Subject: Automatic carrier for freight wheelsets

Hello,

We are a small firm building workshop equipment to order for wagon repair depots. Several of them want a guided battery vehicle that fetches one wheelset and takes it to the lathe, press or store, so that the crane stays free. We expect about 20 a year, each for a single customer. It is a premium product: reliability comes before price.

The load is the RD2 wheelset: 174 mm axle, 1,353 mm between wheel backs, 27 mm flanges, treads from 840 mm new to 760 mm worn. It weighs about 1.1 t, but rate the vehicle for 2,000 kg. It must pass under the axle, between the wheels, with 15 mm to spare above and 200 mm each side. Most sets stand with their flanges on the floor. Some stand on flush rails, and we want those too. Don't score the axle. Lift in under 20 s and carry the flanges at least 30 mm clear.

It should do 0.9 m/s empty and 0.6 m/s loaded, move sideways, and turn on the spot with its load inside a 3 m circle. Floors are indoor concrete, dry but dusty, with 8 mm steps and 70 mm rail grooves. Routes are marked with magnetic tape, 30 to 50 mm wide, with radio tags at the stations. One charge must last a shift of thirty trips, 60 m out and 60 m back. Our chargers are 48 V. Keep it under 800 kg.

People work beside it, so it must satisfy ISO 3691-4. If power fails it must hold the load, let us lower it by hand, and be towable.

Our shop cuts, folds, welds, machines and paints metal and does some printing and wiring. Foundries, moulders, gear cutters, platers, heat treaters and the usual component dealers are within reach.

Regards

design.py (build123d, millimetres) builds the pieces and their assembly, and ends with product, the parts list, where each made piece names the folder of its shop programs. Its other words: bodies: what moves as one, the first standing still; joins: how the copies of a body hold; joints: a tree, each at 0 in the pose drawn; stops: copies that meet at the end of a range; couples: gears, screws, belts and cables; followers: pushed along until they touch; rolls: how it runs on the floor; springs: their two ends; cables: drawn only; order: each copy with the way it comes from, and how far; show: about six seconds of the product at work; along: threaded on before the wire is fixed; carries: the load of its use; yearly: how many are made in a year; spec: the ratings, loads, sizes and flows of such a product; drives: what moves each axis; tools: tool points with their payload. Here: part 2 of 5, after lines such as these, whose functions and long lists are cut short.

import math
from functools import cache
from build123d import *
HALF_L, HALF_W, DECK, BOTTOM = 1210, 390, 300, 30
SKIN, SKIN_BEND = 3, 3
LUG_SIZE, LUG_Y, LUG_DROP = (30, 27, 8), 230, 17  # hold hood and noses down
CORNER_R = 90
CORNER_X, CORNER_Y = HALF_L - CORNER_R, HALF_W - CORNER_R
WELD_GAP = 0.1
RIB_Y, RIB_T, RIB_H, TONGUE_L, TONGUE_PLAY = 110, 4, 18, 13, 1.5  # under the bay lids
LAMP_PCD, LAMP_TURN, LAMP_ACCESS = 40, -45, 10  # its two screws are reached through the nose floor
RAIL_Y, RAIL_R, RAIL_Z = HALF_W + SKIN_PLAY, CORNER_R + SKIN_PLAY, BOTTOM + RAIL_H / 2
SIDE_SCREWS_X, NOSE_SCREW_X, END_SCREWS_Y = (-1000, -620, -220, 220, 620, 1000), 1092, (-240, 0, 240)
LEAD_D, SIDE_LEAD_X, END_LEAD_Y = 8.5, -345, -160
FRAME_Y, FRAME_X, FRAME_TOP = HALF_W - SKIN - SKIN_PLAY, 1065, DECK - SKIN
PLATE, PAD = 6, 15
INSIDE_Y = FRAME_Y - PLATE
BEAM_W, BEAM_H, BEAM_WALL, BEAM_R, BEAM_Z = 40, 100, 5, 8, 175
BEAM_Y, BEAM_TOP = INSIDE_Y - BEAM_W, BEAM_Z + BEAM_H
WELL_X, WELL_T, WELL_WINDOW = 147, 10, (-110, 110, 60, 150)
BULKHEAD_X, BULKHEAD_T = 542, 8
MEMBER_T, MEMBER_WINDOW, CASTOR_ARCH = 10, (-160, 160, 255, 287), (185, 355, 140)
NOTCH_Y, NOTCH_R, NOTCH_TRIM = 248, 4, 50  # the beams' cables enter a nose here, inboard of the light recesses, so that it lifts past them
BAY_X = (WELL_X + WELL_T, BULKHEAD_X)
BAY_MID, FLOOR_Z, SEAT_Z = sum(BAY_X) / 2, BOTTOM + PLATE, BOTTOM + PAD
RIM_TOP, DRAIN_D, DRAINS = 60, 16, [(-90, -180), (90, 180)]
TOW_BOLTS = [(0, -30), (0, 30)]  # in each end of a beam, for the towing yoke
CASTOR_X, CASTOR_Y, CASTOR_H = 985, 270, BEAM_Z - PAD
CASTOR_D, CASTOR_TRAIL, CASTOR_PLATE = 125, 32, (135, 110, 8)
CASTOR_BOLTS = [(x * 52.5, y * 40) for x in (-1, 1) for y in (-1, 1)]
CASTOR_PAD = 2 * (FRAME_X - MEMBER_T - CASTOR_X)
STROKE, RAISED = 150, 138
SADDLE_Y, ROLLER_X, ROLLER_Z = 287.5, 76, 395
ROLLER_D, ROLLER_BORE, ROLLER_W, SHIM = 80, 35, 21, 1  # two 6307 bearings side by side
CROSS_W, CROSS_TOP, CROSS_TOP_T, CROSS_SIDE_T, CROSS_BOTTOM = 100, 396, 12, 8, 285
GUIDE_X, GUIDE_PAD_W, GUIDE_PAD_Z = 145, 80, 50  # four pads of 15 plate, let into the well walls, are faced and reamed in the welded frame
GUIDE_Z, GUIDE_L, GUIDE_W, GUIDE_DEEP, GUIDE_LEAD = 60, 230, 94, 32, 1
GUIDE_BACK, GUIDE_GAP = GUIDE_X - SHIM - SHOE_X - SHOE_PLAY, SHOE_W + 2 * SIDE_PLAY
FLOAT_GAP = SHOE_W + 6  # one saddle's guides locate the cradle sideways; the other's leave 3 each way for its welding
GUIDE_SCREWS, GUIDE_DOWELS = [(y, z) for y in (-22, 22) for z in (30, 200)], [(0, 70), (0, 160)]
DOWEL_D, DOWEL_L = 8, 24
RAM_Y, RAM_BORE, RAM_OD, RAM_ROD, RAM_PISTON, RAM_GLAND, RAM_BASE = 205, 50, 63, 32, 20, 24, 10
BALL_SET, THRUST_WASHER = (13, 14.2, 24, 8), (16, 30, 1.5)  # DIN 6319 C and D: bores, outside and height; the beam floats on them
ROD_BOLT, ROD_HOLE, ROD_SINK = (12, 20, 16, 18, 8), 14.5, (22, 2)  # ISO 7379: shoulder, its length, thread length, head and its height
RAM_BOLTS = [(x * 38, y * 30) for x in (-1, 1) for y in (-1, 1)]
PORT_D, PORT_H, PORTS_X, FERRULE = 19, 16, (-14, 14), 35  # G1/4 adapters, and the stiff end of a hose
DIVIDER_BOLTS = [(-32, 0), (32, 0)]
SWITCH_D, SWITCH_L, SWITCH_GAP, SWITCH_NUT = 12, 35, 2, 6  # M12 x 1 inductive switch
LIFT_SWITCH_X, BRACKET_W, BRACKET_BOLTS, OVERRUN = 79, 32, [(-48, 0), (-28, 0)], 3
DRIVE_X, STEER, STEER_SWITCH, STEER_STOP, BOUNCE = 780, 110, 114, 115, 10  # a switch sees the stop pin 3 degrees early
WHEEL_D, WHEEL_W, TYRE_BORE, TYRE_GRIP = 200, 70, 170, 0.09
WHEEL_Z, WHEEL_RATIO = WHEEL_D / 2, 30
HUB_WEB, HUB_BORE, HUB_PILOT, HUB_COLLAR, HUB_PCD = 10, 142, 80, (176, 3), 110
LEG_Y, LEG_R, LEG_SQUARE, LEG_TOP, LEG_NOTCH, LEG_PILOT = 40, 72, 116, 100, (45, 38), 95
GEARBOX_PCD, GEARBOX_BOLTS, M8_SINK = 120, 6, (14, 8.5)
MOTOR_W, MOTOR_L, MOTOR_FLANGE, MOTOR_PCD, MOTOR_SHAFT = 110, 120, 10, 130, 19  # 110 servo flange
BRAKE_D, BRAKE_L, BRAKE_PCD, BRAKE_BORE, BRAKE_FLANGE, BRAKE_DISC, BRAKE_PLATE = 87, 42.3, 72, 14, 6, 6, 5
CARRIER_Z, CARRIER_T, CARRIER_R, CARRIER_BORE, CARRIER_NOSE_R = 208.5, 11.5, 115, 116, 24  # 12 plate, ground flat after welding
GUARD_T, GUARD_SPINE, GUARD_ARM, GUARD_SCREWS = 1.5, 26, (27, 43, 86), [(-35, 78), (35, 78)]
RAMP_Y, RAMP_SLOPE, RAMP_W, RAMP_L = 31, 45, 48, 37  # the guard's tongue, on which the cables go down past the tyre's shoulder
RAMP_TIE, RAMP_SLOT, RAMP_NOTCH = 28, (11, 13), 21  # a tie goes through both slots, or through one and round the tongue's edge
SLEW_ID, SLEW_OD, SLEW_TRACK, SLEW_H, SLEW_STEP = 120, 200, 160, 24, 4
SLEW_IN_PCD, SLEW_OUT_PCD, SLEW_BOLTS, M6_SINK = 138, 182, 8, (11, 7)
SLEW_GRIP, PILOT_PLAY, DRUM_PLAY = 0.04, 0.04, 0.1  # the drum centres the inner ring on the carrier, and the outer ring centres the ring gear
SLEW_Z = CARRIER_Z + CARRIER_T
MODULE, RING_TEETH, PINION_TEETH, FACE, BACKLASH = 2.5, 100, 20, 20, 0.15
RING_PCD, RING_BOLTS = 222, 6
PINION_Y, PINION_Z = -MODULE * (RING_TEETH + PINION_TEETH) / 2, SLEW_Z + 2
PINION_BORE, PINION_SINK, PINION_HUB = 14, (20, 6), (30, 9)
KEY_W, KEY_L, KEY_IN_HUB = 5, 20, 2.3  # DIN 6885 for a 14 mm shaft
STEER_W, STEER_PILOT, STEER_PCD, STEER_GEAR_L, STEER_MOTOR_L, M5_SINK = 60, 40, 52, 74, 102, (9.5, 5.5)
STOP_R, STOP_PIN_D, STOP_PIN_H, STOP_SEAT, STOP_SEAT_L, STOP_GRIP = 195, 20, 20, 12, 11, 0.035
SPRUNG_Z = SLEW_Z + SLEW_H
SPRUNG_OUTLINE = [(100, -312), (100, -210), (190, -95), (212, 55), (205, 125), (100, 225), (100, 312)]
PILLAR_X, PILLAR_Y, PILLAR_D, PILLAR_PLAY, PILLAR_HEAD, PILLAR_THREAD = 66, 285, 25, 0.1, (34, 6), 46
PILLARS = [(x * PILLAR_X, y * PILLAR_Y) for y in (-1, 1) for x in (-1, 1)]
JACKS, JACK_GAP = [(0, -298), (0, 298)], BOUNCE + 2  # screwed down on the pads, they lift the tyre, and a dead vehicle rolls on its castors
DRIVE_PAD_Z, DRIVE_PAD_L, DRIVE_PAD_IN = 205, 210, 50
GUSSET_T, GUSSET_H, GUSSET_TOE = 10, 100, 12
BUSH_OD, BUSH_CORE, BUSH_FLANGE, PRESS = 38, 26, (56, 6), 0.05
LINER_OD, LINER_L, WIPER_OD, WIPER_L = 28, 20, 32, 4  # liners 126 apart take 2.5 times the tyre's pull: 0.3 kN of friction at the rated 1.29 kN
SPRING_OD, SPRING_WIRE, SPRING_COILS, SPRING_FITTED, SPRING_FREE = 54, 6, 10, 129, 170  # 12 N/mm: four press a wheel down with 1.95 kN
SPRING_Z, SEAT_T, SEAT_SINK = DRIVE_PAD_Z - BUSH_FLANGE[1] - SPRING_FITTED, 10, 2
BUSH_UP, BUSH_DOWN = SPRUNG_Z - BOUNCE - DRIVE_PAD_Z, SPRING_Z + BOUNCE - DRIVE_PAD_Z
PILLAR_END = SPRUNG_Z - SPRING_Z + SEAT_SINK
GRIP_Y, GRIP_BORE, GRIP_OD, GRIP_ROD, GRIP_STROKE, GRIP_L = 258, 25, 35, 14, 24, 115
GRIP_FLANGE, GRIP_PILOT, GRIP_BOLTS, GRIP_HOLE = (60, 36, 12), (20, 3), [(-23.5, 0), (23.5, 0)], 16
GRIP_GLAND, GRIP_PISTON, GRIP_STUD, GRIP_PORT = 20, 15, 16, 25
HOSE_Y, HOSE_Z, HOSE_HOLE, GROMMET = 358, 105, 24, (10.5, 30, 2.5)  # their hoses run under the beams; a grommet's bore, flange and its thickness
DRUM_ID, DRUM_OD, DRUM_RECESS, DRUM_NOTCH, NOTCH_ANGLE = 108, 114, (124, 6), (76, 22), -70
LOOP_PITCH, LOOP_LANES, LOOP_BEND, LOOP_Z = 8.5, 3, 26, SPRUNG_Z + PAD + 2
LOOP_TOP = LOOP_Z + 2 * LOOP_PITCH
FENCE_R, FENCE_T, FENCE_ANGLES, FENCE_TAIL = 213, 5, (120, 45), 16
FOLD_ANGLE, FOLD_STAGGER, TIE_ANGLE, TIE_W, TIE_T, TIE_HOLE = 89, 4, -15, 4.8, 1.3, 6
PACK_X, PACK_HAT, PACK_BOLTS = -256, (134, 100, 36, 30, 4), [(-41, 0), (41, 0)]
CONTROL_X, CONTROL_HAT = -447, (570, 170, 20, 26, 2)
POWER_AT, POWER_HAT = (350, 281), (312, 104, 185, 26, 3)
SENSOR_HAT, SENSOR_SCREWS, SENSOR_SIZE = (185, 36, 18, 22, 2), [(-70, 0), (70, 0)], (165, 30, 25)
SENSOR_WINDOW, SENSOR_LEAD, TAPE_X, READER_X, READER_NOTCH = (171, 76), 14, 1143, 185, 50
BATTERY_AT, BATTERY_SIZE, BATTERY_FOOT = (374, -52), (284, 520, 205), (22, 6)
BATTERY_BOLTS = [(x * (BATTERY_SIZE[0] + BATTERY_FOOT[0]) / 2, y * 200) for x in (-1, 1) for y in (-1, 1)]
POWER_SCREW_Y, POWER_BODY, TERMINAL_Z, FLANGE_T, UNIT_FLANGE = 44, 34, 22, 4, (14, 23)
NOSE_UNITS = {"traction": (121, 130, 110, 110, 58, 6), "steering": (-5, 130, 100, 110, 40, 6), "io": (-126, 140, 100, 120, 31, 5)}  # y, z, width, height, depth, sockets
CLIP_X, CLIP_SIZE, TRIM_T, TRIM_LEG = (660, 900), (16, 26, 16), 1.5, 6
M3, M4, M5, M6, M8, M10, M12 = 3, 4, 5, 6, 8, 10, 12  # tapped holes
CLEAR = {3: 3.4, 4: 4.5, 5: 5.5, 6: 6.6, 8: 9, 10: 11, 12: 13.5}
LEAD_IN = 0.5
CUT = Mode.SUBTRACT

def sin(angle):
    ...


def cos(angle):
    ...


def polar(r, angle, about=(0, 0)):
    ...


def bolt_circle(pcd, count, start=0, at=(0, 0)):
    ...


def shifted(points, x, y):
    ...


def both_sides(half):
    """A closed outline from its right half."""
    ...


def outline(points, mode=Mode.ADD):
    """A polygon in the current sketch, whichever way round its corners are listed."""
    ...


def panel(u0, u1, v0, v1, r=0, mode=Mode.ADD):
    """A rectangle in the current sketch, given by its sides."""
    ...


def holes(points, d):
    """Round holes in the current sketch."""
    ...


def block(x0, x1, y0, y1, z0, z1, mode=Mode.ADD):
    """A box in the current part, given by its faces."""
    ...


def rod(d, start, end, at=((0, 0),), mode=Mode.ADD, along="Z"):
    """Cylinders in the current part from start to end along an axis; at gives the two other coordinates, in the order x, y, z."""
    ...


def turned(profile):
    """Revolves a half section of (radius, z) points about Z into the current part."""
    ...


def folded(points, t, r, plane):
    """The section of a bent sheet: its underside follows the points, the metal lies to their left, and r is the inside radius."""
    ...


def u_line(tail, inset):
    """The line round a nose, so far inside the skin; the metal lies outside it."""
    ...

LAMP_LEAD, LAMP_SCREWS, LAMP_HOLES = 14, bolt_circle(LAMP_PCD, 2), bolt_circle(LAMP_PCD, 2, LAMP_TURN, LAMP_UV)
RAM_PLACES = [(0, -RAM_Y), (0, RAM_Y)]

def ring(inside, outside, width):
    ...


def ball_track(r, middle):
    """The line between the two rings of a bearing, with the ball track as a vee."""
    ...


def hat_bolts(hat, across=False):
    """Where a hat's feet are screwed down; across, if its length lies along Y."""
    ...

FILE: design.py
def unit_screws(width, height):
    """Flange screws of a unit on the end member."""
    return [(12 - width / 2, height / 2 + UNIT_FLANGE[1] - 7), (width / 2 - 12, height / 2 + UNIT_FLANGE[1] - 7), (0, 7 - height / 2 - UNIT_FLANGE[0])]


NOSE_UNIT_SCREWS = [p for y, z, w, h, *_ in NOSE_UNITS.values() for p in shifted(unit_screws(w, h), y, z)]
RAM_SCREWS = [p for place in RAM_PLACES for p in shifted(RAM_BOLTS, *place)]
BRACKET_SCREWS = shifted(BRACKET_BOLTS, LIFT_SWITCH_X, SADDLE_Y)
PACK_SCREWS = shifted(hat_bolts(PACK_HAT), PACK_X, 0)
CONTROL_SCREWS = shifted(hat_bolts(CONTROL_HAT, across=True), CONTROL_X, 0)
POWER_SCREWS = shifted(hat_bolts(POWER_HAT), *POWER_AT)
BATTERY_SCREWS = shifted(BATTERY_BOLTS, *BATTERY_AT)
READER_SCREWS = shifted(hat_bolts(SENSOR_HAT, across=True), READER_X, 0)
TAPE_SCREWS = shifted(hat_bolts(SENSOR_HAT, across=True), TAPE_X, 0)
HOSE_HOLES = [(-HOSE_Y, HOSE_Z), (HOSE_Y, HOSE_Z)]
HOOD_LUGS, NOSE_LUGS = ([(s * LUG_Y, top - LUG_DROP) for s in (-1, 1)] for top in (FRAME_TOP - SKIN, FRAME_TOP))


@cache
def make_beam():
    with BuildPart() as beam:
        with BuildSketch(Plane.YZ):
            RectangleRounded(BEAM_W, BEAM_H, BEAM_R)
            RectangleRounded(BEAM_W - 2 * BEAM_WALL, BEAM_H - 2 * BEAM_WALL, BEAM_R - BEAM_WALL, mode=CUT)
        extrude(amount=FRAME_X, both=True)
    return beam.part


@cache
def make_tow_plate():
    """Closes a beam's end, welded all round with its seam bevelled; the towing yoke is bolted to it once the nose is off."""
    with BuildPart() as plate:
        with BuildSketch():
            RectangleRounded(BEAM_W, BEAM_H, BEAM_R)
            holes(TOW_BOLTS, M12)
        extrude(amount=PAD)
    return plate.part


@cache
def make_side_plate():
    with BuildPart() as plate:
        with BuildSketch():
            panel(-FRAME_X, FRAME_X, BOTTOM, FRAME_TOP - SKIN_BEND - 1)
            holes([(x, RAIL_Z) for x in SIDE_SCREWS_X], M5)
            holes([(SIDE_LEAD_X, RAIL_Z)], LEAD_D)
        extrude(amount=PLATE)
    return plate.part


def cross_member(top):
    """Outline across the frame, notched for the beams and the cables that lie on them."""
    outline(both_sides([(INSIDE_Y, BOTTOM), (INSIDE_Y, BEAM_Z), (BEAM_Y, BEAM_Z), (BEAM_Y, top)]))


@cache
def make_well_wall():
    """Notched for the pads of two guides."""
    with BuildPart() as wall:
        with BuildSketch():
            cross_member(FRAME_TOP)
            panel(*WELL_WINDOW, 15, CUT)
            for y in (-SADDLE_Y, SADDLE_Y):
                panel(y - GUIDE_PAD_W / 2 - WELD_GAP, y + GUIDE_PAD_W / 2 + WELD_GAP, GUIDE_PAD_Z, DECK, mode=CUT)
            holes(HOSE_HOLES, HOSE_HOLE)
        extrude(amount=WELL_T)
    return wall.part


@cache
def make_bulkhead():
    """Keeps the wheel bay's dirt from the electrics; notched for the lid's tongues."""
    with BuildPart() as wall:
        with BuildSketch():
            cross_member(FRAME_TOP - SKIN)
            for y in (-RIB_Y, RIB_Y):
                panel(y - RIB_T - 1, y + RIB_T + 1, FRAME_TOP - RIB_H - 3, DECK, 2, CUT)
            holes(HOOD_LUGS, M6)
            holes(HOSE_HOLES, HOSE_HOLE)
        extrude(amount=BULKHEAD_T)
    return wall.part


@cache
def make_end_member():
    """Carries the castor pads, and the servo amplifiers as their heat sink."""
    with BuildPart() as member:
        with BuildSketch():
            cross_member(FRAME_TOP)
            panel(*MEMBER_WINDOW, 12, CUT)
            for side in (-1, 1):
                panel(side * CASTOR_ARCH[0], side * CASTOR_ARCH[1], 0, CASTOR_ARCH[2], 15, CUT)
                panel(side * NOTCH_Y, side * INSIDE_Y, BEAM_TOP, DECK + NOTCH_R, NOTCH_R, CUT)
            holes(NOSE_UNIT_SCREWS, M5)
            holes(NOSE_LUGS, CLEAR[M6])
        extrude(amount=MEMBER_T)
    return member.part


@cache
def make_seat_plate():
    with BuildPart() as seat:
        with BuildSketch():
            Rectangle(2 * WELL_X, 2 * INSIDE_Y)
            holes(RAM_PLACES, RAM_OD + 2)
            holes(DRAINS, DRAIN_D)
            holes(RAM_SCREWS, M10)
            holes(DIVIDER_BOLTS, M8)
            holes(BRACKET_SCREWS, M6)
        extrude(amount=PAD)
    return seat.part


@cache
def make_front_floor():
    with BuildPart() as floor:
        with BuildSketch():
            Rectangle(BAY_X[1] - BAY_X[0], 2 * INSIDE_Y)
            holes(DRAINS, DRAIN_D)
            holes(shifted(PACK_SCREWS, BAY_MID, 0), M6)
            holes(shifted(CONTROL_SCREWS, BAY_MID, 0), M5)
        extrude(amount=PLATE)
    return floor.part


@cache
def make_rear_floor():
    with BuildPart() as floor:
        with BuildSketch():
            Rectangle(BAY_X[1] - BAY_X[0], 2 * INSIDE_Y)
            holes(shifted(BATTERY_SCREWS, -BAY_MID, 0), M6)
            holes(shifted(POWER_SCREWS + READER_SCREWS, -BAY_MID, 0), M5)
            with Locations((BAY_X[0] - BAY_MID, 0)):
                RectangleRounded(2 * READER_NOTCH, SENSOR_WINDOW[0], 8, mode=CUT)
        extrude(amount=PLATE)
    return floor.part


RIM_INSET, RIM_TAIL = HALF_W - INSIDE_Y, FRAME_X - CORNER_X


@cache
def make_rim():
    with BuildPart() as rim:
        extrude(folded(u_line(RIM_TAIL, RIM_INSET), PLATE, CORNER_R - RIM_INSET, Plane.XY.offset(BOTTOM)), amount=RIM_TOP - BOTTOM)
        rod(M5, -HALF_W, HALF_W, [(NOSE_SCREW_X - CORNER_X, RAIL_Z)], CUT, "Y")
        rod(M5, CORNER_R / 2, CORNER_R, [(y, RAIL_Z) for y in END_SCREWS_Y], CUT, "X")
        rod(LEAD_D, CORNER_R / 2, CORNER_R, [(END_LEAD_Y, RAIL_Z)], CUT, "X")
    return rim.part


@cache
def make_nose_floor():
    with BuildPart() as floor:
        with BuildSketch() as plan:
            panel(RIM_TAIL, CORNER_R - RIM_INSET, -INSIDE_Y, INSIDE_Y)
            fillet(plan.vertices().group_by(Axis.X)[-1], CORNER_R - RIM_INSET)
            for side in (-1, 1):
                panel(RIM_TAIL - 30, RIM_TAIL + 30, side * CASTOR_ARCH[0], side * CASTOR_ARCH[1], 15, CUT)
            with Locations((TAPE_X - CORNER_X, 0)):
                RectangleRounded(*SENSOR_WINDOW, 3, rotation=90, mode=CUT)
            holes(shifted(TAPE_SCREWS, -CORNER_X, 0), M5)
            holes([(u, side * (CORNER_Y + v)) for side in (-1, 1) for u, v in LAMP_HOLES], LAMP_ACCESS)
        extrude(amount=PLATE)
    return floor.part


@cache
def make_castor_pad():
    """Origin on the castor's axis."""
    with BuildPart() as pad:
        with BuildSketch():
            panel(-CASTOR_PAD / 2, CASTOR_PAD / 2, -CASTOR_PAD / 2, INSIDE_Y - CASTOR_Y)
            holes(CASTOR_BOLTS, CLEAR[M12])
        extrude(amount=PAD)
    return pad.part


BUSH_SEATS, GRIP_SEAT = [(-PILLAR_X, 0), (PILLAR_X, 0)], (0, GRIP_Y - PILLAR_Y)
GRIP_SCREWS = shifted(GRIP_BOLTS, *GRIP_SEAT)


@cache
def make_drive_pad():
    """Origin between its two bush seats."""
    with BuildPart() as pad:
        with BuildSketch() as plan:
            panel(-DRIVE_PAD_L / 2, DRIVE_PAD_L / 2, -DRIVE_PAD_IN, BEAM_Y - PILLAR_Y)
            fillet(plan.vertices().group_by(Axis.Y)[0], 25)
            holes(BUSH_SEATS, BUSH_OD)
            holes([GRIP_SEAT], GRIP_PILOT[0])
            holes(GRIP_SCREWS, M6)
        extrude(amount=PAD)
        chamfer([e for e in pad.edges().group_by(Axis.Z)[-1] if e.is_closed and e.radius > GRIP_PILOT[0] / 2 + 1], LEAD_IN)
    return pad.part


@cache
def make_gusset():
    """Props a drive pad against the beam and the side plate; origin in the pad's underside."""
    beam, side, under = BEAM_Y - PILLAR_Y, INSIDE_Y - PILLAR_Y, BEAM_Z - DRIVE_PAD_Z
    with BuildPart() as gusset:
        with BuildSketch():
            outline([(0, 0), (beam, 0), (beam, under), (side, under), (side, -GUSSET_H), (side - 2 * GUSSET_TOE, -GUSSET_H), (0, -GUSSET_TOE)])
        extrude(amount=GUSSET_T)
    return gusset.part


GUIDE_PAD_T = BAY_X[0] - GUIDE_X


@cache
def make_guide_pad():
    """Origin in its back, behind the guide's lower end."""
    with BuildPart() as pad:
        with BuildSketch():
            panel(-GUIDE_PAD_W / 2, GUIDE_PAD_W / 2, GUIDE_PAD_Z - GUIDE_Z, FRAME_TOP - GUIDE_Z)
            holes(GUIDE_SCREWS, CLEAR[M8])
            holes(GUIDE_DOWELS, DOWEL_D)
        extrude(amount=GUIDE_PAD_T)
    return pad.part


def guide_channel(gap):
    """Channel in which a shoe slides; its back lies on z = 0 and its length runs along Y."""
    with BuildPart() as guide:
        block(-GUIDE_W / 2, GUIDE_W / 2, 0, GUIDE_L, 0, GUIDE_DEEP)
        block(-gap / 2, gap / 2, 0, GUIDE_L, GUIDE_BACK, GUIDE_DEEP, CUT)
        rod(M8, 0, GUIDE_BACK, GUIDE_SCREWS, CUT)
        rod(DOWEL_D, 0, GUIDE_BACK, GUIDE_DOWELS, CUT)
    return guide.part


@cache
def make_guide():
    return guide_channel(GUIDE_GAP)


@cache
def make_floating_guide():
    return guide_channel(FLOAT_GAP)


@cache
def make_guide_shim():
    """Its thickness is chosen on assembly, to set the shoe's play."""
    with BuildPart() as shim:
        with BuildSketch():
            panel(-GUIDE_GAP / 2, GUIDE_GAP / 2, 0, GUIDE_L)
            holes(GUIDE_SCREWS + GUIDE_DOWELS, CLEAR[M8])
        extrude(amount=SHIM)
    return shim.part


def edge_trim(length, t):
    """Guards the cables from a window's cut edge; origin in the middle of that edge, with Y into the window."""
    with BuildPart() as trim:
        with BuildSketch(Plane.YZ) as section:
            panel(-TRIM_LEG, TRIM_T, -t / 2 - TRIM_T, t / 2 + TRIM_T)
            fillet(section.vertices().group_by(Axis.X)[-1], TRIM_T)
            panel(-TRIM_LEG, 0, -t / 2, t / 2, mode=CUT)
        extrude(amount=length / 2, both=True)
    return trim.part


@cache
def make_member_trim():
    return edge_trim(2 * (MEMBER_WINDOW[1] - 15), MEMBER_T)


@cache
def make_well_trim():
    return edge_trim(2 * (WELL_WINDOW[1] - 15), WELL_T)


@cache
def make_notch_trim():
    return edge_trim(NOTCH_TRIM, MEMBER_T)


def grommet(t):
    """Slit, to go round a hose whose ends are on, and pushed in until its barb catches; origin in the plate's far face."""
    (bore, flange, lip), hole = GROMMET, HOSE_HOLE / 2
    with BuildPart() as rubber:
        turned([(bore / 2, -lip), (hole - 1, -lip), (hole + 1, 0), (hole, 0), (hole, t), (flange / 2, t), (flange / 2, t + lip), (bore / 2, t + lip)])
    return rubber.part


@cache
def make_well_grommet():
    return grommet(WELL_T)


@cache
def make_bulkhead_grommet():
    return grommet(BULKHEAD_T)


@cache
def make_cable_clip():
    """Keeps the cables on a beam; open toward the side plate."""
    long, wide, high = CLIP_SIZE
    with BuildPart() as clip:
        with BuildSketch(Plane.YZ):
            panel(-wide / 2, wide / 2, 0, high, 1.5)
            panel(3 - wide / 2, wide, 2, high - 2, 1, CUT)
        extrude(amount=long / 2, both=True)
    return clip.part


# ---------------------------------------------------------------- steered drive, with its wheel axis along Y

SLEW_IN_HOLES, SLEW_OUT_HOLES = bolt_circle(SLEW_IN_PCD, SLEW_BOLTS, 22.5), bolt_circle(SLEW_OUT_PCD, SLEW_BOLTS, 22.5)
RING_HOLES = bolt_circle(RING_PCD, RING_BOLTS, 30)
STEER_HOLES = bolt_circle(STEER_PCD, 4, 45)
GEARBOX_HOLES, HUB_HOLES = bolt_circle(GEARBOX_PCD, GEARBOX_BOLTS), bolt_circle(HUB_PCD, GEARBOX_BOLTS)
MOTOR_HOLES = bolt_circle(MOTOR_PCD, 4, 45)
BRAKE_HOLES, BRAKE_SEATS = (bolt_circle(BRAKE_PCD, 3, start) for start in (90, -90))  # the brake is turned so that its leads point up
GUARD_HOLES = [(x, side * y) for side in (-1, 1) for x, y in GUARD_SCREWS]
DOG_AT = (0, -STOP_R)
STOP_TOUCH = 2 * math.degrees(math.asin(STOP_PIN_D / 2 / STOP_R))
STOP_PINS, LIMIT_SWITCHES = ([(s * STOP_R * sin(a), -STOP_R * cos(a)) for s in (-1, 1)] for a in (STEER_STOP + STOP_TOUCH, STEER_SWITCH))
FENCE_TIE = Rot(0, 0, FENCE_ANGLES[1]) * Pos(FENCE_R, -FENCE_TAIL / 2, LOOP_Z)
FENCE_LINE = [polar(FENCE_TAIL, FENCE_ANGLES[0] + 90, polar(FENCE_R, FENCE_ANGLES[0])),
              polar(FENCE_R / cos((FENCE_ANGLES[0] - FENCE_ANGLES[1]) / 2), sum(FENCE_ANGLES) / 2),
              polar(FENCE_TAIL, FENCE_ANGLES[1] - 90, polar(FENCE_R, FENCE_ANGLES[1]))]
DRUM_H, DRUM_TIE_Z = LOOP_TOP - SLEW_Z, LOOP_Z - TIE_T / 2 - SLEW_Z


@cache
def make_cable_fence():
    """The loop's outer wall, notched for the tie at its fixed end; origin on the steering axis, on the spring plate."""
    with BuildPart() as fence:
        extrude(folded(FENCE_LINE, FENCE_T, FENCE_R, Plane.XY), amount=LOOP_TOP - SPRUNG_Z - PAD)
        with Locations(Pos(0, 0, -SPRUNG_Z - PAD) * FENCE_TIE):
            Box(4 * FENCE_T, TIE_HOLE, TIE_HOLE, align=(Align.CENTER, Align.CENTER, Align.MAX), mode=CUT)
    return fence.part


def drum_blank():
    """Its seat fits the slewing ring, which shuts its foot in the carrier's recess; origin on the shoulder between them."""
    bore, foot, seat, wall = DRUM_ID / 2, (DRUM_RECESS[0] - DRUM_PLAY) / 2, (SLEW_ID + SLEW_GRIP) / 2, DRUM_OD / 2
    low, step = DRUM_PLAY - DRUM_RECESS[1], SLEW_H - SLEW_STEP - 2
    with BuildPart() as drum:
        turned([(bore, low + 1), (bore + 1, low), (foot - LEAD_IN, low), (foot, low + LEAD_IN), (foot, 0), (seat, 0), (seat, step - 1), (seat - 1, step),
                (wall, step), (wall, DRUM_H - LEAD_IN), (wall - LEAD_IN, DRUM_H), (bore + LEAD_IN, DRUM_H), (bore, DRUM_H - LEAD_IN)])
    return drum.part


@cache
def make_cable_drum():
    """Turns with the carrier. The cables are tied to it, and go in through its notch and down to the motors."""
    with BuildPart() as drum:
        add(drum_blank())
        with Locations(Rot(0, 0, NOTCH_ANGLE)):
            block(0, DRUM_OD, -DRUM_NOTCH[0] / 2, DRUM_NOTCH[0] / 2, DRUM_H - DRUM_NOTCH[1], DRUM_H, CUT)
        with Locations(Rot(0, 0, TIE_ANGLE)):
            rod(TIE_HOLE, 0, DRUM_OD, [(0, DRUM_TIE_Z)], CUT, "X")
    return drum.part


def cable_tie(far, near, high):
    """Closed round a bundle that lies between far and near on X, and rises from z = 0."""
    with BuildPart() as tie:
        with BuildSketch(Plane.XZ):
            panel(far - TIE_T, near + TIE_T, -TIE_T, high + TIE_T, TIE_T)
            panel(far, near, 0, high, mode=CUT)
        extrude(amount=TIE_W / 2, both=True)
        block(near + TIE_T, near + 5.6, -4, 4, high / 2 - 4, high / 2 + 4)  # its head
    return tie.part


def loop_tie(wall):
    """Round the loop's cables and a wall; origin at the foot of the wall's face, with the cables toward -X."""
    return cable_tie(-LOOP_LANES * LOOP_PITCH, wall, LOOP_TOP - LOOP_Z)


@cache
def make_fence_tie():
    return loop_tie(FENCE_T)


@cache
def make_drum_tie():
    return loop_tie((DRUM_OD - DRUM_ID) / 2 + 0.1)


@cache
def make_traction_tie():
    return cable_tie(-RAMP_SLOT[0], RAMP_SLOT[0], GUARD_T + 2 * LOOP_PITCH)


@cache
def make_steering_tie():
    return cable_tie(RAMP_SLOT[1], RAMP_NOTCH, GUARD_T + 2 * LOOP_PITCH - 2)


GUARD_LINE = [(LEAD_IN, 0), (RAMP_Y, 0), polar(RAMP_L, -RAMP_SLOPE, (RAMP_Y, 0))]
RAMP = Pos(0, RAMP_Y, 0) * Rot(-RAMP_SLOPE, 0, 0)  # the tongue's underside


@cache
def make_tyre_guard():
    """Two of these span the carrier's bore. Each leads its motor's cables over the tyre and carries their tie; origin on the steering axis, in its underside."""
    inner, outer, reach = GUARD_ARM
    with BuildPart() as guard:
        with BuildSketch():
            panel(-outer, outer, GUARD_LINE[0][0], reach, 5)
            panel(-inner, inner, GUARD_SPINE, 2 * reach, 1, CUT)
            holes(GUARD_SCREWS, CLEAR[M5])
        extrude(amount=GUARD_T)
        extrude(folded(GUARD_LINE, GUARD_T, GUARD_T, Plane.YZ), amount=RAMP_W / 2, both=True)
        with BuildSketch(Plane(RAMP)):
            for side in (-1, 1):
                for u0, u1 in (RAMP_SLOT, (RAMP_NOTCH, RAMP_W)):
                    panel(side * u0, side * u1, RAMP_TIE - TIE_HOLE / 2, RAMP_TIE + TIE_HOLE / 2)
        extrude(amount=GUARD_T, mode=CUT)
    return guard.part


GRIP_HOLES = [(0, -GRIP_Y), (0, GRIP_Y)]


@cache
def make_spring_plate():
    with BuildPart() as plate:
        with BuildSketch() as plan:
            outline(both_sides(SPRUNG_OUTLINE))
            fillet(plan.vertices(), 20)
            holes([(0, 0)], SLEW_ID)
            holes(PILLARS, PILLAR_D)
            holes(STOP_PINS, STOP_SEAT)
            holes(LIMIT_SWITCHES, SWITCH_D)
            holes(JACKS, M12)
            holes(GRIP_HOLES, GRIP_HOLE)
        extrude(amount=PAD)
        for screw, (d, deep), points in ((M6, M6_SINK, SLEW_OUT_HOLES), (M8, M8_SINK, RING_HOLES)):  # the loop slides over their heads
            with Locations(*[(x, y, PAD) for x, y in points]):
                CounterBoreHole(CLEAR[screw] / 2, d / 2, deep)
        chamfer([e for e in plate.edges().group_by(Axis.Z)[-1] if e.is_closed and abs(e.radius - PILLAR_D / 2) < 0.01], LEAD_IN)
    return plate.part


PILLAR_RUN, PILLAR_CORE = PILLAR_D - PILLAR_PLAY, (10.2, PILLAR_THREAD + 4)


@cache
def make_guide_pin():
    """Origin in the spring plate's underside; its foot is tapped for the screw that draws the spring up."""
    head, seat, run = PILLAR_HEAD[0] / 2, (PILLAR_D + PRESS) / 2, PILLAR_RUN / 2
    top = PAD + PILLAR_HEAD[1]
    with BuildPart() as pin:
        turned([(0, -PILLAR_END), (run - 1, -PILLAR_END), (run, 1 - PILLAR_END), (run, 0), (seat, 1), (seat, PAD), (head, PAD), (head, top - 1), (head - 1, top), (0, top)])
        rod(M12, -PILLAR_END, PILLAR_THREAD - PILLAR_END, mode=CUT)
        rod(PILLAR_CORE[0], -PILLAR_END, PILLAR_CORE[1] - PILLAR_END, mode=CUT)
    return pin.part


@cache
def make_guide_bush():
    """A long sleeve with a liner and a wiper at each end; origin on the flange's face under the pad. Its ends stop the suspension both ways."""
    seat, stem, flange = (BUSH_OD + PRESS) / 2, BUSH_OD / 2, BUSH_FLANGE[0] / 2
    mouth = [(WIPER_OD / 2 + LEAD_IN, 0), (WIPER_OD / 2, LEAD_IN), (WIPER_OD / 2, WIPER_L), (LINER_OD / 2 + LEAD_IN, WIPER_L), (LINER_OD / 2, WIPER_L + LEAD_IN),
             (LINER_OD / 2, WIPER_L + LINER_L), (BUSH_CORE / 2, WIPER_L + LINER_L)]
    with BuildPart() as bush:
        turned([(stem - LEAD_IN, BUSH_DOWN), (stem, BUSH_DOWN + LEAD_IN), (stem, -BUSH_FLANGE[1]), (flange, -BUSH_FLANGE[1]), (flange, 0), (seat, 0),
                (seat, BUSH_UP - LEAD_IN), (seat - LEAD_IN, BUSH_UP), *((r, BUSH_UP - z) for r, z in mouth), *((r, BUSH_DOWN + z) for r, z in reversed(mouth))])
    return bush.part


@cache
def make_guide_liner():
    return ring(PILLAR_D, LINER_OD, LINER_L)


@cache
def make_guide_wiper():
    return ring(PILLAR_D, WIPER_OD, WIPER_L)


@cache
def make_spring_seat():
    """Origin where the spring bears; its recess centres it on the pin."""
    bore, recess, rim = CLEAR[M12] / 2, PILLAR_D / 2 + 0.1, BUSH_FLANGE[0] / 2
    with BuildPart() as seat:
        turned([(bore, -SEAT_T), (rim, -SEAT_T), (rim, -1), (rim - 1, 0), (recess + LEAD_IN, 0), (recess, -LEAD_IN), (recess, -SEAT_SINK), (bore, -SEAT_SINK)])
    return seat.part


@cache
def make_spring():
    return ring(SPRING_OD - 2 * SPRING_WIRE, SPRING_OD, SPRING_FITTED)


@cache
def make_stop_pin():
    """Origin on its shoulder."""
    r, seat = STOP_PIN_D / 2, (STOP_SEAT + STOP_GRIP) / 2
    with BuildPart() as pin:
        turned([(0, -STOP_SEAT_L), (seat - 1, -STOP_SEAT_L), (seat, 1 - STOP_SEAT_L), (seat, 0), (r, 0), (r, STOP_PIN_H - 1), (r - 1, STOP_PIN_H), (0, STOP_PIN_H)])
    return pin.part


def gear_outline(teeth):
    """Involute teeth of 20 degrees in the current sketch, one of them on +X."""
    pitch = MODULE * teeth / 2
    base, root, tip = pitch * cos(20), pitch - 1.25 * MODULE, pitch + MODULE
    involute = lambda r: math.degrees(math.sqrt(max(r * r / base / base - 1, 0)) - math.acos(min(base / r, 1)))
    half = lambda r: math.degrees((math.pi * MODULE - 2 * BACKLASH) / 4 / pitch) + involute(pitch) - involute(r)
    start, edges = max(base, root), []
    radii = [start, (start + tip) / 2, tip]
    for k in range(teeth):
        a, step = 360 * k / teeth, 360 / teeth
        for s in (-1, 1):
            edges.append(Edge.make_three_point_arc(*(polar(r, a + s * half(r)) for r in radii)))
            if start > root:
                edges.append(Edge.make_line(polar(root, a + s * half(root)), polar(start, a + s * half(start))))
        edges.append(Edge.make_three_point_arc(*(polar(tip, a + s * half(tip)) for s in (-1, 0, 1))))
        edges.append(Edge.make_three_point_arc(polar(root, a + half(root)), polar(root, a + step / 2), polar(root, a + step - half(root))))
    add(Face(Wire(edges)))


@cache
def make_ring_gear():
    with BuildPart() as gear:
        with BuildSketch():
            gear_outline(RING_TEETH)
            holes([(0, 0)], SLEW_OD)
            holes(RING_HOLES, M8)
        extrude(amount=FACE)
        chamfer([e for e in gear.edges().group_by(Axis.Z)[-1] if e.is_closed and e.radius > M8], 1)
    return gear.part


@cache
def make_pinion():
    with BuildPart() as pinion:
        with BuildSketch():
            gear_outline(PINION_TEETH)
        extrude(amount=FACE)
        rod(PINION_HUB[0], -PINION_HUB[1], 0)
        with BuildSketch():
            Circle(PINION_BORE / 2)
            panel(0, PINION_BORE / 2 + KEY_IN_HUB, -KEY_W / 2, KEY_W / 2)
        extrude(amount=FACE, both=True, mode=CUT)
        rod(PINION_SINK[0], FACE - PINION_SINK[1], FACE, mode=CUT)
    return pinion.part

@cache
def make_carrier_plate():
    with BuildPart() as plate:
        with BuildSketch() as plan:
            Circle(CARRIER_R)
            outline(both_sides([(CARRIER_R * cos(25), -CARRIER_R * sin(25) + 1), (CARRIER_NOSE_R, -STOP_R - CARRIER_NOSE_R + 4)]))
            fillet(plan.vertices().group_by(Axis.Y)[0], CARRIER_NOSE_R)
            holes([(0, 0)], CARRIER_BORE)
            holes(SLEW_IN_HOLES, M6)
            holes(GUARD_HOLES, M5)
            holes([(0, PINION_Y)], STEER_PILOT)
            holes([DOG_AT], STOP_SEAT)
        extrude(amount=CARRIER_T)
        rod(DRUM_RECESS[0], CARRIER_T - DRUM_RECESS[1], CARRIER_T, mode=CUT)
        with Locations(*[(x, y + PINION_Y, CARRIER_T) for x, y in STEER_HOLES]):
            CounterBoreHole(CLEAR[M5] / 2, M5_SINK[0] / 2, M5_SINK[1])
    return plate.part


LEG_H = CARRIER_Z - WHEEL_Z


@cache
def make_carrier_leg():
    """Origin on the wheel's axis, in the gearbox's face; the motor sits on the other face."""
    with BuildPart() as leg:
        with BuildSketch():
            Circle(LEG_R)
            RectangleRounded(LEG_SQUARE, LEG_SQUARE, 12)
            outline(both_sides([(LEG_R * cos(14), -LEG_R * sin(14)), (LEG_TOP, LEG_H)]))
            panel(-LEG_NOTCH[0], LEG_NOTCH[0], LEG_H - LEG_NOTCH[1], 2 * LEG_H, 15, CUT)
            holes([(0, 0)], LEG_PILOT)
            holes(MOTOR_HOLES, M8)
        extrude(amount=PAD)
        with Locations(*[(x, y, PAD) for x, y in GEARBOX_HOLES]):
            CounterBoreHole(CLEAR[M8] / 2, M8_SINK[0] / 2, M8_SINK[1])
        chamfer([e for e in leg.edges().group_by(Axis.Z)[-1] if e.is_closed and e.radius > M8], LEAD_IN)
    return leg.part


# Wheel, gearbox and motor share one origin, at the wheel's centre, with Z toward the motor.
HALF_TYRE = WHEEL_W / 2
HUB_FACE, MOTOR_FACE = HUB_WEB - HALF_TYRE, LEG_Y + PAD
MOTOR_BACK = MOTOR_FACE + MOTOR_L


@cache
def make_wheel_hub():
    """The tyre's seat is knurled."""
    seat, collar, top = (TYRE_BORE + TYRE_GRIP) / 2, HUB_COLLAR[0] / 2, HALF_TYRE + HUB_COLLAR[1]
    with BuildPart() as hub:
        turned([(HUB_PILOT / 2, -HALF_TYRE), (seat - 1, -HALF_TYRE), (seat, 1 - HALF_TYRE), (seat, HALF_TYRE), (collar, HALF_TYRE), (collar, top),
                (HUB_BORE / 2 + 1, top), (HUB_BORE / 2, top - 1), (HUB_BORE / 2, HUB_FACE), (HUB_PILOT / 2 + 1, HUB_FACE), (HUB_PILOT / 2, HUB_FACE - 1)])
        rod(CLEAR[M8], -HALF_TYRE, HUB_FACE, HUB_HOLES, CUT)
    return hub.part


@cache
def make_tyre_ring():
    """Keeps the tyre's band against the hub's collar."""
    with BuildPart() as keeper:
        with BuildSketch():
            Circle(HUB_COLLAR[0] / 2)
            holes([(0, 0)], HUB_PILOT)
            holes(HUB_HOLES, CLEAR[M8])
        extrude(amount=SKIN)
    return keeper.part


@cache
def make_tyre():
    with BuildPart() as tyre:
        rod(WHEEL_D, -HALF_TYRE, HALF_TYRE)
        fillet(tyre.edges().filter_by(GeomType.CIRCLE), 5)
        rod(TYRE_BORE, -HALF_TYRE, HALF_TYRE, mode=CUT)
    return tyre.part


GEARBOX_SPLIT, GEARBOX_FLOOR, GEARBOX_SPINDLE, SUN_D, SUN_TOP, SHAFT_END = 22, -6, 110, 34, LEG_Y + 2, MOTOR_FACE - 40


@cache
def make_gearbox_carrier():
    with BuildPart() as carrier:
        rod(HUB_BORE - 4, GEARBOX_SPLIT + 0.5, LEG_Y)
        rod(GEARBOX_SPINDLE - 0.1, GEARBOX_FLOOR + 0.5, LEG_Y)
        rod(LEG_PILOT - 0.04, LEG_Y, LEG_Y + 5)
        rod(SUN_D + 0.1, GEARBOX_FLOOR, SUN_TOP + 0.1, mode=CUT)
        rod(SUN_D - 8, SUN_TOP, LEG_Y + 5, mode=CUT)
        rod(M8, LEG_Y - 16, LEG_Y, GEARBOX_HOLES, CUT)
    return carrier.part


@cache
def make_gearbox_hub():
    with BuildPart() as hub:
        rod(HUB_BORE - 2, HUB_FACE, GEARBOX_SPLIT)
        chamfer(hub.edges().group_by(Axis.Z)[0], 1.5)
        rod(HUB_PILOT - 0.04, 2 - HALF_TYRE, HUB_FACE)
        rod(GEARBOX_SPINDLE, GEARBOX_FLOOR, GEARBOX_SPLIT, mode=CUT)
        rod(M8, HUB_FACE, HUB_FACE + 15, HUB_HOLES, CUT)
    return hub.part


@cache
def make_gearbox_sun():
    with BuildPart() as sun:
        rod(SUN_D, GEARBOX_FLOOR + 0.1, SUN_TOP)
        rod(MOTOR_SHAFT, SHAFT_END - 1, SUN_TOP, mode=CUT)
        block(-3, 3, 0, MOTOR_SHAFT / 2 + 2.8, SHAFT_END - 1, SUN_TOP, CUT)
    return sun.part


STATOR_D, ROTOR_D, STATOR_Z, JOURNAL_D = 96, 56, (MOTOR_FACE + 16, MOTOR_BACK - 32), 25
MOTOR_BOX_Z, MOTOR_BOX_H, GLAND_D, GLAND_L = MOTOR_FACE + 50, 35, 14, 12
MOTOR_GLANDS = [(x, MOTOR_W / 2 + y) for x in (-8, 8) for y in (10, 26)]  # its leads are fixed, and plug in at the amplifier


@cache
def make_motor_housing():
    with BuildPart() as housing:
        with BuildSketch(Plane.XY.offset(MOTOR_FACE)):
            RectangleRounded(MOTOR_W, MOTOR_W, 8)
        extrude(amount=MOTOR_L)
        with BuildSketch(Plane.XY.offset(MOTOR_FACE + MOTOR_FLANGE)):
            with Locations(*[(x * 1.1, y * 1.1) for x, y in MOTOR_HOLES]):
                Circle(16)
        extrude(amount=MOTOR_L, mode=CUT)
        rod(CLEAR[M8], MOTOR_FACE, MOTOR_BACK, MOTOR_HOLES, CUT)
        rod(LEG_PILOT - 0.04, MOTOR_FACE - 4, MOTOR_FACE)
        block(-30, 30, MOTOR_W / 2, MOTOR_W / 2 + MOTOR_BOX_H, MOTOR_BOX_Z, MOTOR_BOX_Z + 55)
        rod(GLAND_D, MOTOR_BOX_Z - GLAND_L, MOTOR_BOX_Z, MOTOR_GLANDS)
        rod(STATOR_D, STATOR_Z[0] - 2, MOTOR_BACK - 16, mode=CUT)
        rod(JOURNAL_D + 0.1, MOTOR_FACE - 4, MOTOR_BACK, mode=CUT)
        rod(M4, MOTOR_BACK - 11, MOTOR_BACK, BRAKE_SEATS, CUT)
    return housing.part


@cache
def make_motor_stator():
    with BuildPart() as stator:
        with BuildSketch(Plane.XY.offset(STATOR_Z[0])):
            Circle(STATOR_D / 2)
            holes([(0, 0)], ROTOR_D + 1.5)
            with PolarLocations(ROTOR_D / 2 + 8, 12):
                SlotOverall(11, 6, mode=CUT)
        extrude(amount=STATOR_Z[1] - STATOR_Z[0])
    return stator.part


@cache
def make_motor_encoder():
    with BuildPart() as encoder:
        rod(52, MOTOR_BACK - 28, MOTOR_BACK - 16)
        rod(JOURNAL_D + 1, MOTOR_BACK - 28, MOTOR_BACK - 16, mode=CUT)
    return encoder.part


@cache
def make_motor_rotor():
    with BuildPart() as rotor:
        rod(ROTOR_D, *STATOR_Z)
        rod(JOURNAL_D, MOTOR_FACE - 4, MOTOR_BACK - 1)
        rod(MOTOR_SHAFT, SHAFT_END, MOTOR_FACE)
        rod(BRAKE_BORE, MOTOR_BACK - 1, MOTOR_BACK + 26)
        block(-3, 3, 0, MOTOR_SHAFT / 2 + 2.5, SHAFT_END + 2, LEG_Y + 2)  # keys
        block(-KEY_W / 2, KEY_W / 2, 0, BRAKE_BORE / 2 + 2, MOTOR_BACK + 7, MOTOR_BACK + 23)
    return rotor.part


BRAKE_COIL, BRAKE_HUB, BRAKE_HUB_L, BRAKE_SLEEVE, BRAKE_HOLE = BRAKE_FLANGE + BRAKE_DISC + BRAKE_PLATE + 0.2, 24, 18, 8, 4.3
BRAKE_LEAD_Z = BRAKE_COIL + 0.3 * (BRAKE_L - BRAKE_COIL)


@cache
def make_brake_body():
    """Coil, spacer sleeves and the steel flange against which the springs clamp the disc; the leads leave toward -Y."""
    with BuildPart() as body:
        rod(BRAKE_D, BRAKE_COIL, BRAKE_L)
        chamfer(body.edges().group_by(Axis.Z)[-1], 0.01 * BRAKE_D)
        rod(0.72 * BRAKE_PCD, BRAKE_L - 0.8, BRAKE_L, mode=CUT)
        rod(BRAKE_SLEEVE, BRAKE_FLANGE, BRAKE_COIL, BRAKE_HOLES)
        rod(BRAKE_D, 0, BRAKE_FLANGE)
        rod(BRAKE_HUB + 1, 0, BRAKE_L, mode=CUT)
        rod(BRAKE_HOLE, 0, BRAKE_L, BRAKE_HOLES, CUT)
        with Locations((0, -BRAKE_D / 2, BRAKE_LEAD_Z)):
            Box(4.2, 6, 2.6, mode=CUT)
    return body.part


@cache
def make_brake_plate():
    with BuildPart() as plate:
        with BuildSketch(Plane.XY.offset(BRAKE_FLANGE + BRAKE_DISC)):
            Circle(BRAKE_D / 2 - 0.5)
            holes([(0, 0)], BRAKE_HUB + 1)
            holes(BRAKE_HOLES, BRAKE_SLEEVE + 0.4)
        extrude(amount=BRAKE_PLATE)
    return plate.part


@cache
def make_brake_disc():
    top = BRAKE_FLANGE + BRAKE_HUB_L
    with BuildPart() as disc:
        rod(BRAKE_PCD - BRAKE_SLEEVE - 2, BRAKE_FLANGE, BRAKE_FLANGE + BRAKE_DISC)
        rod(BRAKE_HUB, BRAKE_FLANGE, top)
        rod(BRAKE_BORE, 0, top, mode=CUT)
        block(-KEY_W / 2, KEY_W / 2, 0, BRAKE_BORE / 2 + KEY_IN_HUB, 0, top, CUT)
    return disc.part


@cache
def make_slew_inner():
    r, top = SLEW_TRACK / 2 - 0.05, SLEW_H - SLEW_STEP
    with BuildPart() as inner:
        turned([(SLEW_ID / 2, 0), (r, 0), *ball_track(r, SLEW_H / 2), (r, top), (SLEW_ID / 2, top)])
        with Locations(*[(x, y, top) for x, y in SLEW_IN_HOLES]):
            CounterBoreHole(CLEAR[M6] / 2, M6_SINK[0] / 2, M6_SINK[1])
    return inner.part


@cache
def make_slew_outer():
    r, outside = SLEW_TRACK / 2 + 0.05, (SLEW_OD - PILOT_PLAY) / 2
    with BuildPart() as outer:
        turned([(outside, SLEW_STEP), (r, SLEW_STEP), *ball_track(r, SLEW_H / 2), (r, SLEW_H), (outside, SLEW_H)])
        rod(M6, SLEW_STEP, SLEW_H, SLEW_OUT_HOLES, CUT)
    return outer.part


# The steering gear motor has its origin on its flange, with the shaft up.
STEER_SHOULDER, STEER_JOURNAL, STEER_END = PINION_Z - PINION_HUB[1] - CARRIER_Z, 20, -STEER_GEAR_L - STEER_MOTOR_L
PINION_SEAT = PINION_Z + FACE - PINION_SINK[1] - CARRIER_Z
STEER_TIP = PINION_SEAT - 0.5
KEY_AT, KEY_FLOOR = (STEER_SHOULDER + STEER_TIP) / 2, PINION_BORE / 2 - 3
STEER_SOCKETS = [(-13, STEER_END + 46), (13, STEER_END + 46)]


@cache
def make_steer_gearbox():
    with BuildPart() as gearbox:
        rod(STEER_W + 2, 20 - STEER_GEAR_L, 0)
        with BuildSketch(Plane.XY.offset(-STEER_GEAR_L)):
            RectangleRounded(STEER_W + 2, STEER_W + 2, 6)
        extrude(amount=20)
        rod(STEER_PILOT - 0.04, 0, 4)
        rod(STEER_JOURNAL + 0.1, -30, 4, mode=CUT)
        rod(M5, -12, 0, STEER_HOLES, CUT)
    return gearbox.part


@cache
def make_steer_motor():
    with BuildPart() as motor:
        with BuildSketch(Plane.XY.offset(STEER_END)) as section:
            Rectangle(STEER_W, STEER_W)
            chamfer(section.vertices(), 7)
        extrude(amount=STEER_MOTOR_L)
        for x, z in STEER_SOCKETS:
            block(x - 9, x + 9, STEER_W / 2, STEER_W / 2 + 20, z - 26, z)
    return motor.part


@cache
def make_steer_shaft():
    with BuildPart() as shaft:
        rod(STEER_JOURNAL, -29.9, STEER_SHOULDER)
        rod(PINION_BORE - 0.02, STEER_SHOULDER, STEER_TIP)
        chamfer(shaft.edges().group_by(Axis.Z)[-1], 0.3)
        rod(M5, STEER_TIP - 14, STEER_TIP, mode=CUT)
        with BuildSketch(Plane.YZ.offset(KEY_FLOOR)):
            with Locations((0, KEY_AT)):
                SlotOverall(KEY_L, KEY_W, rotation=90)
        extrude(amount=KEY_W, mode=CUT)
    return shaft.part


@cache
def make_key():
    with BuildPart() as key:
        with BuildSketch():
            SlotOverall(KEY_L, KEY_W)
        extrude(amount=KEY_W)
    return key.part


# ---------------------------------------------------------------- twin castor, with its origin on top of its plate

CASTOR_RACE, CASTOR_CROWN, CASTOR_AXLE_Z, CASTOR_LEG, CASTOR_TYRE = -18, -30, CASTOR_D / 2 - CASTOR_H, 16, 35


@cache
def make_castor_plate():
    with BuildPart() as plate:
        with BuildSketch():
            RectangleRounded(*CASTOR_PLATE[:2], 10)
            holes(CASTOR_BOLTS, CLEAR[M12])
        extrude(amount=-CASTOR_PLATE[2])
        rod(100, CASTOR_RACE, -CASTOR_PLATE[2])
        rod(70, CASTOR_RACE, -6, mode=CUT)
    return plate.part


@cache
def make_castor_fork():
    with BuildPart() as fork:
        rod(96, CASTOR_CROWN, CASTOR_RACE)
        rod(69.9, CASTOR_RACE, -6.5)
        with BuildSketch(Plane.XZ):
            outline([(-44, CASTOR_CROWN), (44, CASTOR_CROWN), (CASTOR_TRAIL + 24, CASTOR_AXLE_Z), (CASTOR_TRAIL - 20, CASTOR_AXLE_Z - 13)])
            with Locations((CASTOR_TRAIL, CASTOR_AXLE_Z)):
                Circle(25)
            holes([(CASTOR_TRAIL, CASTOR_AXLE_Z)], 25.1)
        extrude(amount=CASTOR_LEG / 2, both=True)
    return fork.part


@cache
def make_castor_wheels():
    r, near = CASTOR_D / 2, CASTOR_LEG / 2 + 0.5
    far = near + CASTOR_TYRE
    half = [(12.5, near), (r - 3, near), (r, near + 3), (r, far - 3), (r - 3, far), (r - 14, far), (r - 18, far - 7), (28, far - 7), (25, far), (0, far)]
    with BuildPart() as wheels:
        turned([*half, *((u, -z) for u, z in reversed(half))])
    return wheels.part


# ---------------------------------------------------------------- hydraulics

RAM_FLOOR = RAM_BASE - PAD  # the barrel's foot goes down through the seat plate
RAM_TOP = RAM_FLOOR + RAM_PISTON + STROKE + RAM_GLAND
ROD_TOP = CROSS_TOP - CROSS_TOP_T - THRUST_WASHER[2] - BALL_SET[3] - SEAT_Z
RAM_VALVE_Y, RAM_VALVE_TOP = -RAM_OD / 2 - 36, PAD + 34
RAM_PORTS = [(x, RAM_VALVE_Y + 11) for x in PORTS_X]
RAM_TAP_Y, RAM_TAP_Z = 50, HOSE_Z - SEAT_Z  # two outlets from the piston side, behind a hose-burst valve, feed that side's grip cylinders


@cache
def make_ram_barrel():
    """Flanged cylinder with a pilot check valve and a lowering regulator at its foot, and a pipe to the rod side; origin under the flange."""
    pipe = -RAM_OD / 2 - 12
    with BuildPart() as barrel:
        with BuildSketch():
            RectangleRounded(100, 84, 10)
            holes(RAM_BOLTS, CLEAR[M10])
        extrude(amount=PAD)
        rod(RAM_OD, -PAD, RAM_TOP)
        chamfer(barrel.edges().group_by(Axis.Z)[-1], 2)
        block(-26, 26, RAM_VALVE_Y, -RAM_OD / 2 + 4, PAD, RAM_VALVE_TOP)
        rod(10, RAM_VALVE_TOP, RAM_TOP - RAM_GLAND - 4, [(0, pipe)])
        block(-9, 9, pipe - 8, -RAM_OD / 2 + 3, RAM_TOP - RAM_GLAND - 12, RAM_TOP - RAM_GLAND + 6)
        rod(PORT_D, RAM_VALVE_TOP, RAM_VALVE_TOP + PORT_H, RAM_PORTS)
        rod(PORT_D, -38, 38, [(RAM_VALVE_Y + 11, RAM_VALVE_TOP - 16)], along="X")  # the two valves' cartridges
        block(-26, 26, RAM_OD / 2 - 4, RAM_TAP_Y, PAD, RAM_TAP_Z + 12)
        rod(PORT_D, RAM_TAP_Y, RAM_TAP_Y + PORT_H, [(x, RAM_TAP_Z) for x in PORTS_X], along="Y")
        rod(RAM_BORE, RAM_FLOOR, RAM_TOP - RAM_GLAND, mode=CUT)
        rod(RAM_ROD + 0.1, RAM_FLOOR, RAM_TOP, mode=CUT)
    return barrel.part


@cache
def make_ram_rod():
    with BuildPart() as ram:
        rod(RAM_BORE - 0.1, RAM_FLOOR + RAISED, RAM_FLOOR + RAISED + RAM_PISTON)
        rod(RAM_ROD, RAM_FLOOR + RAISED, ROD_TOP)
        chamfer(ram.edges().group_by(Axis.Z)[-1], 1)
        rod(M10, ROD_TOP - 20, ROD_TOP, mode=CUT)
    return ram.part


GRIP_SHOULDER = SPRUNG_Z + PAD - DRIVE_PAD_Z


@cache
def make_grip_barrel():
    """Single-acting pull cylinder: a rib leads the oil from its port up to the rod side, and the return spring lies in its foot. Origin on its flange."""
    port = HOSE_Z - DRIVE_PAD_Z
    with BuildPart() as barrel:
        with BuildSketch():
            RectangleRounded(*GRIP_FLANGE[:2], 6)
            holes(GRIP_BOLTS, CLEAR[M6])
        extrude(amount=-GRIP_FLANGE[2])
        rod(GRIP_OD, -GRIP_L, 0)
        rod(GRIP_PILOT[0] - 0.1, 0, GRIP_PILOT[1])
        chamfer(barrel.edges().group_by(Axis.Z)[-1] + barrel.edges().group_by(Axis.Z)[0], LEAD_IN)
        block(-5, 5, 0, GRIP_PORT - 2, port, -GRIP_FLANGE[2])
        rod(PORT_D, 0, GRIP_PORT, [(0, port)], along="Y")
        rod(GRIP_BORE, -GRIP_GLAND - GRIP_STROKE - GRIP_PISTON, -GRIP_GLAND, mode=CUT)
        rod(GRIP_ROD + 0.1, -GRIP_GLAND, GRIP_PILOT[1], mode=CUT)
    return barrel.part


@cache
def make_grip_rod():
    """It slides in the spring plate, and pulls by the washer on its shoulder; with no load on the cradle it stands 12 higher."""
    piston = -GRIP_GLAND - GRIP_STROKE / 2
    with BuildPart() as ram:
        rod(GRIP_BORE - 0.1, piston - GRIP_PISTON, piston)
        rod(GRIP_ROD, piston, GRIP_SHOULDER)
        rod(M10, GRIP_SHOULDER, GRIP_SHOULDER + GRIP_STUD)
        chamfer(ram.edges().group_by(Axis.Z)[-1], 1)
    return ram.part


BALL_CONE = [(BALL_SET[1] / 2, 4.4), (BALL_SET[2] / 2 - 1, 2.2)]


@cache
def make_ball_washer():
    bore, _, outside, _ = BALL_SET
    with BuildPart() as washer:
        turned([(bore / 2, 0), (outside / 2, 0), (outside / 2, 1.6), *reversed(BALL_CONE), (bore / 2, BALL_CONE[0][1])])
    return washer.part


@cache
def make_ball_seat():
    _, bore, outside, high = BALL_SET
    with BuildPart() as seat:
        turned([*BALL_CONE, (outside / 2, BALL_CONE[1][1]), (outside / 2, high), (bore / 2, high)])
    return seat.part


@cache
def make_rod_bolt():
    """Origin on its shoulder, which seats on the rod and leaves the beam 1.25 of play all round and 0.5 under the head."""
    shoulder, length, thread_l, head, high = ROD_BOLT
    with BuildPart() as bolt:
        rod(M10, -thread_l, 0)
        rod(shoulder, 0, length)
        rod(head, length, length + high)
        chamfer(bolt.edges().group_by(Axis.Z)[-1], 1)
        with BuildSketch(Plane.XY.offset(length + high)):
            RegularPolygon(3, 6, major_radius=False)
        extrude(amount=-high / 2, mode=CUT)
    return bolt.part


DIVIDER_SIZE, DIVIDER_INLET_Z, DIVIDER_OUTLET_Y, HOSES_Y = (84, 90, 70), 55, 25, (-22, 22)


@cache
def make_divider():
    """Shares the oil between the two pistons, levels them at each end of the stroke by its phasing valves, and joins the two rod sides."""
    x, y, high = DIVIDER_SIZE[0] / 2, DIVIDER_SIZE[1] / 2, DIVIDER_SIZE[2]
    with BuildPart() as divider:
        block(-x, x, -y, y, 0, high)
        fillet(divider.edges().filter_by(Axis.Z), 4)
        rod(PORT_D, x, x + PORT_H, [(v, DIVIDER_INLET_Z) for v in HOSES_Y], along="X")
        rod(PORT_D, high, high + PORT_H, [(u, side * DIVIDER_OUTLET_Y) for u in PORTS_X for side in (-1, 1)])
        rod(CLEAR[M8], 0, high, DIVIDER_BOLTS, CUT)
    return divider.part


# The power pack has its origin under the manifold, with the motor toward +Y.
PACK_W, PACK_L, PACK_MOTOR, PACK_TANK = 124, 90, (114, 190), (122, 270)
PACK_AXIS = [(0, PACK_W / 2 + 6)]
PACK_H = PACK_W + 10
PACK_PORTS = [(y, SEAT_Z + DIVIDER_INLET_Z - FLOOR_Z - PACK_HAT[2]) for y in HOSES_Y]
PACK_FLANGE, PACK_FLANGE_HOLES = 6, [(x * 49, PACK_AXIS[0][1] + z * 49) for x in (-1, 1) for z in (-1, 1)]
VALVE_X, VALVE_COIL, VALVE_H = -28, 68, 50
VALVE_HOLES = [(VALVE_X + x * 15.5, y * 20) for x in (-1, 1) for y in (-1, 1)]
HAND_PUMP_X, HAND_PUMP_D, HAND_PUMP_H = 26, 36, 44
PACK_RELAY = (0, PACK_L / 2 + 130, PACK_AXIS[0][1] + PACK_MOTOR[0] / 2 + 18)
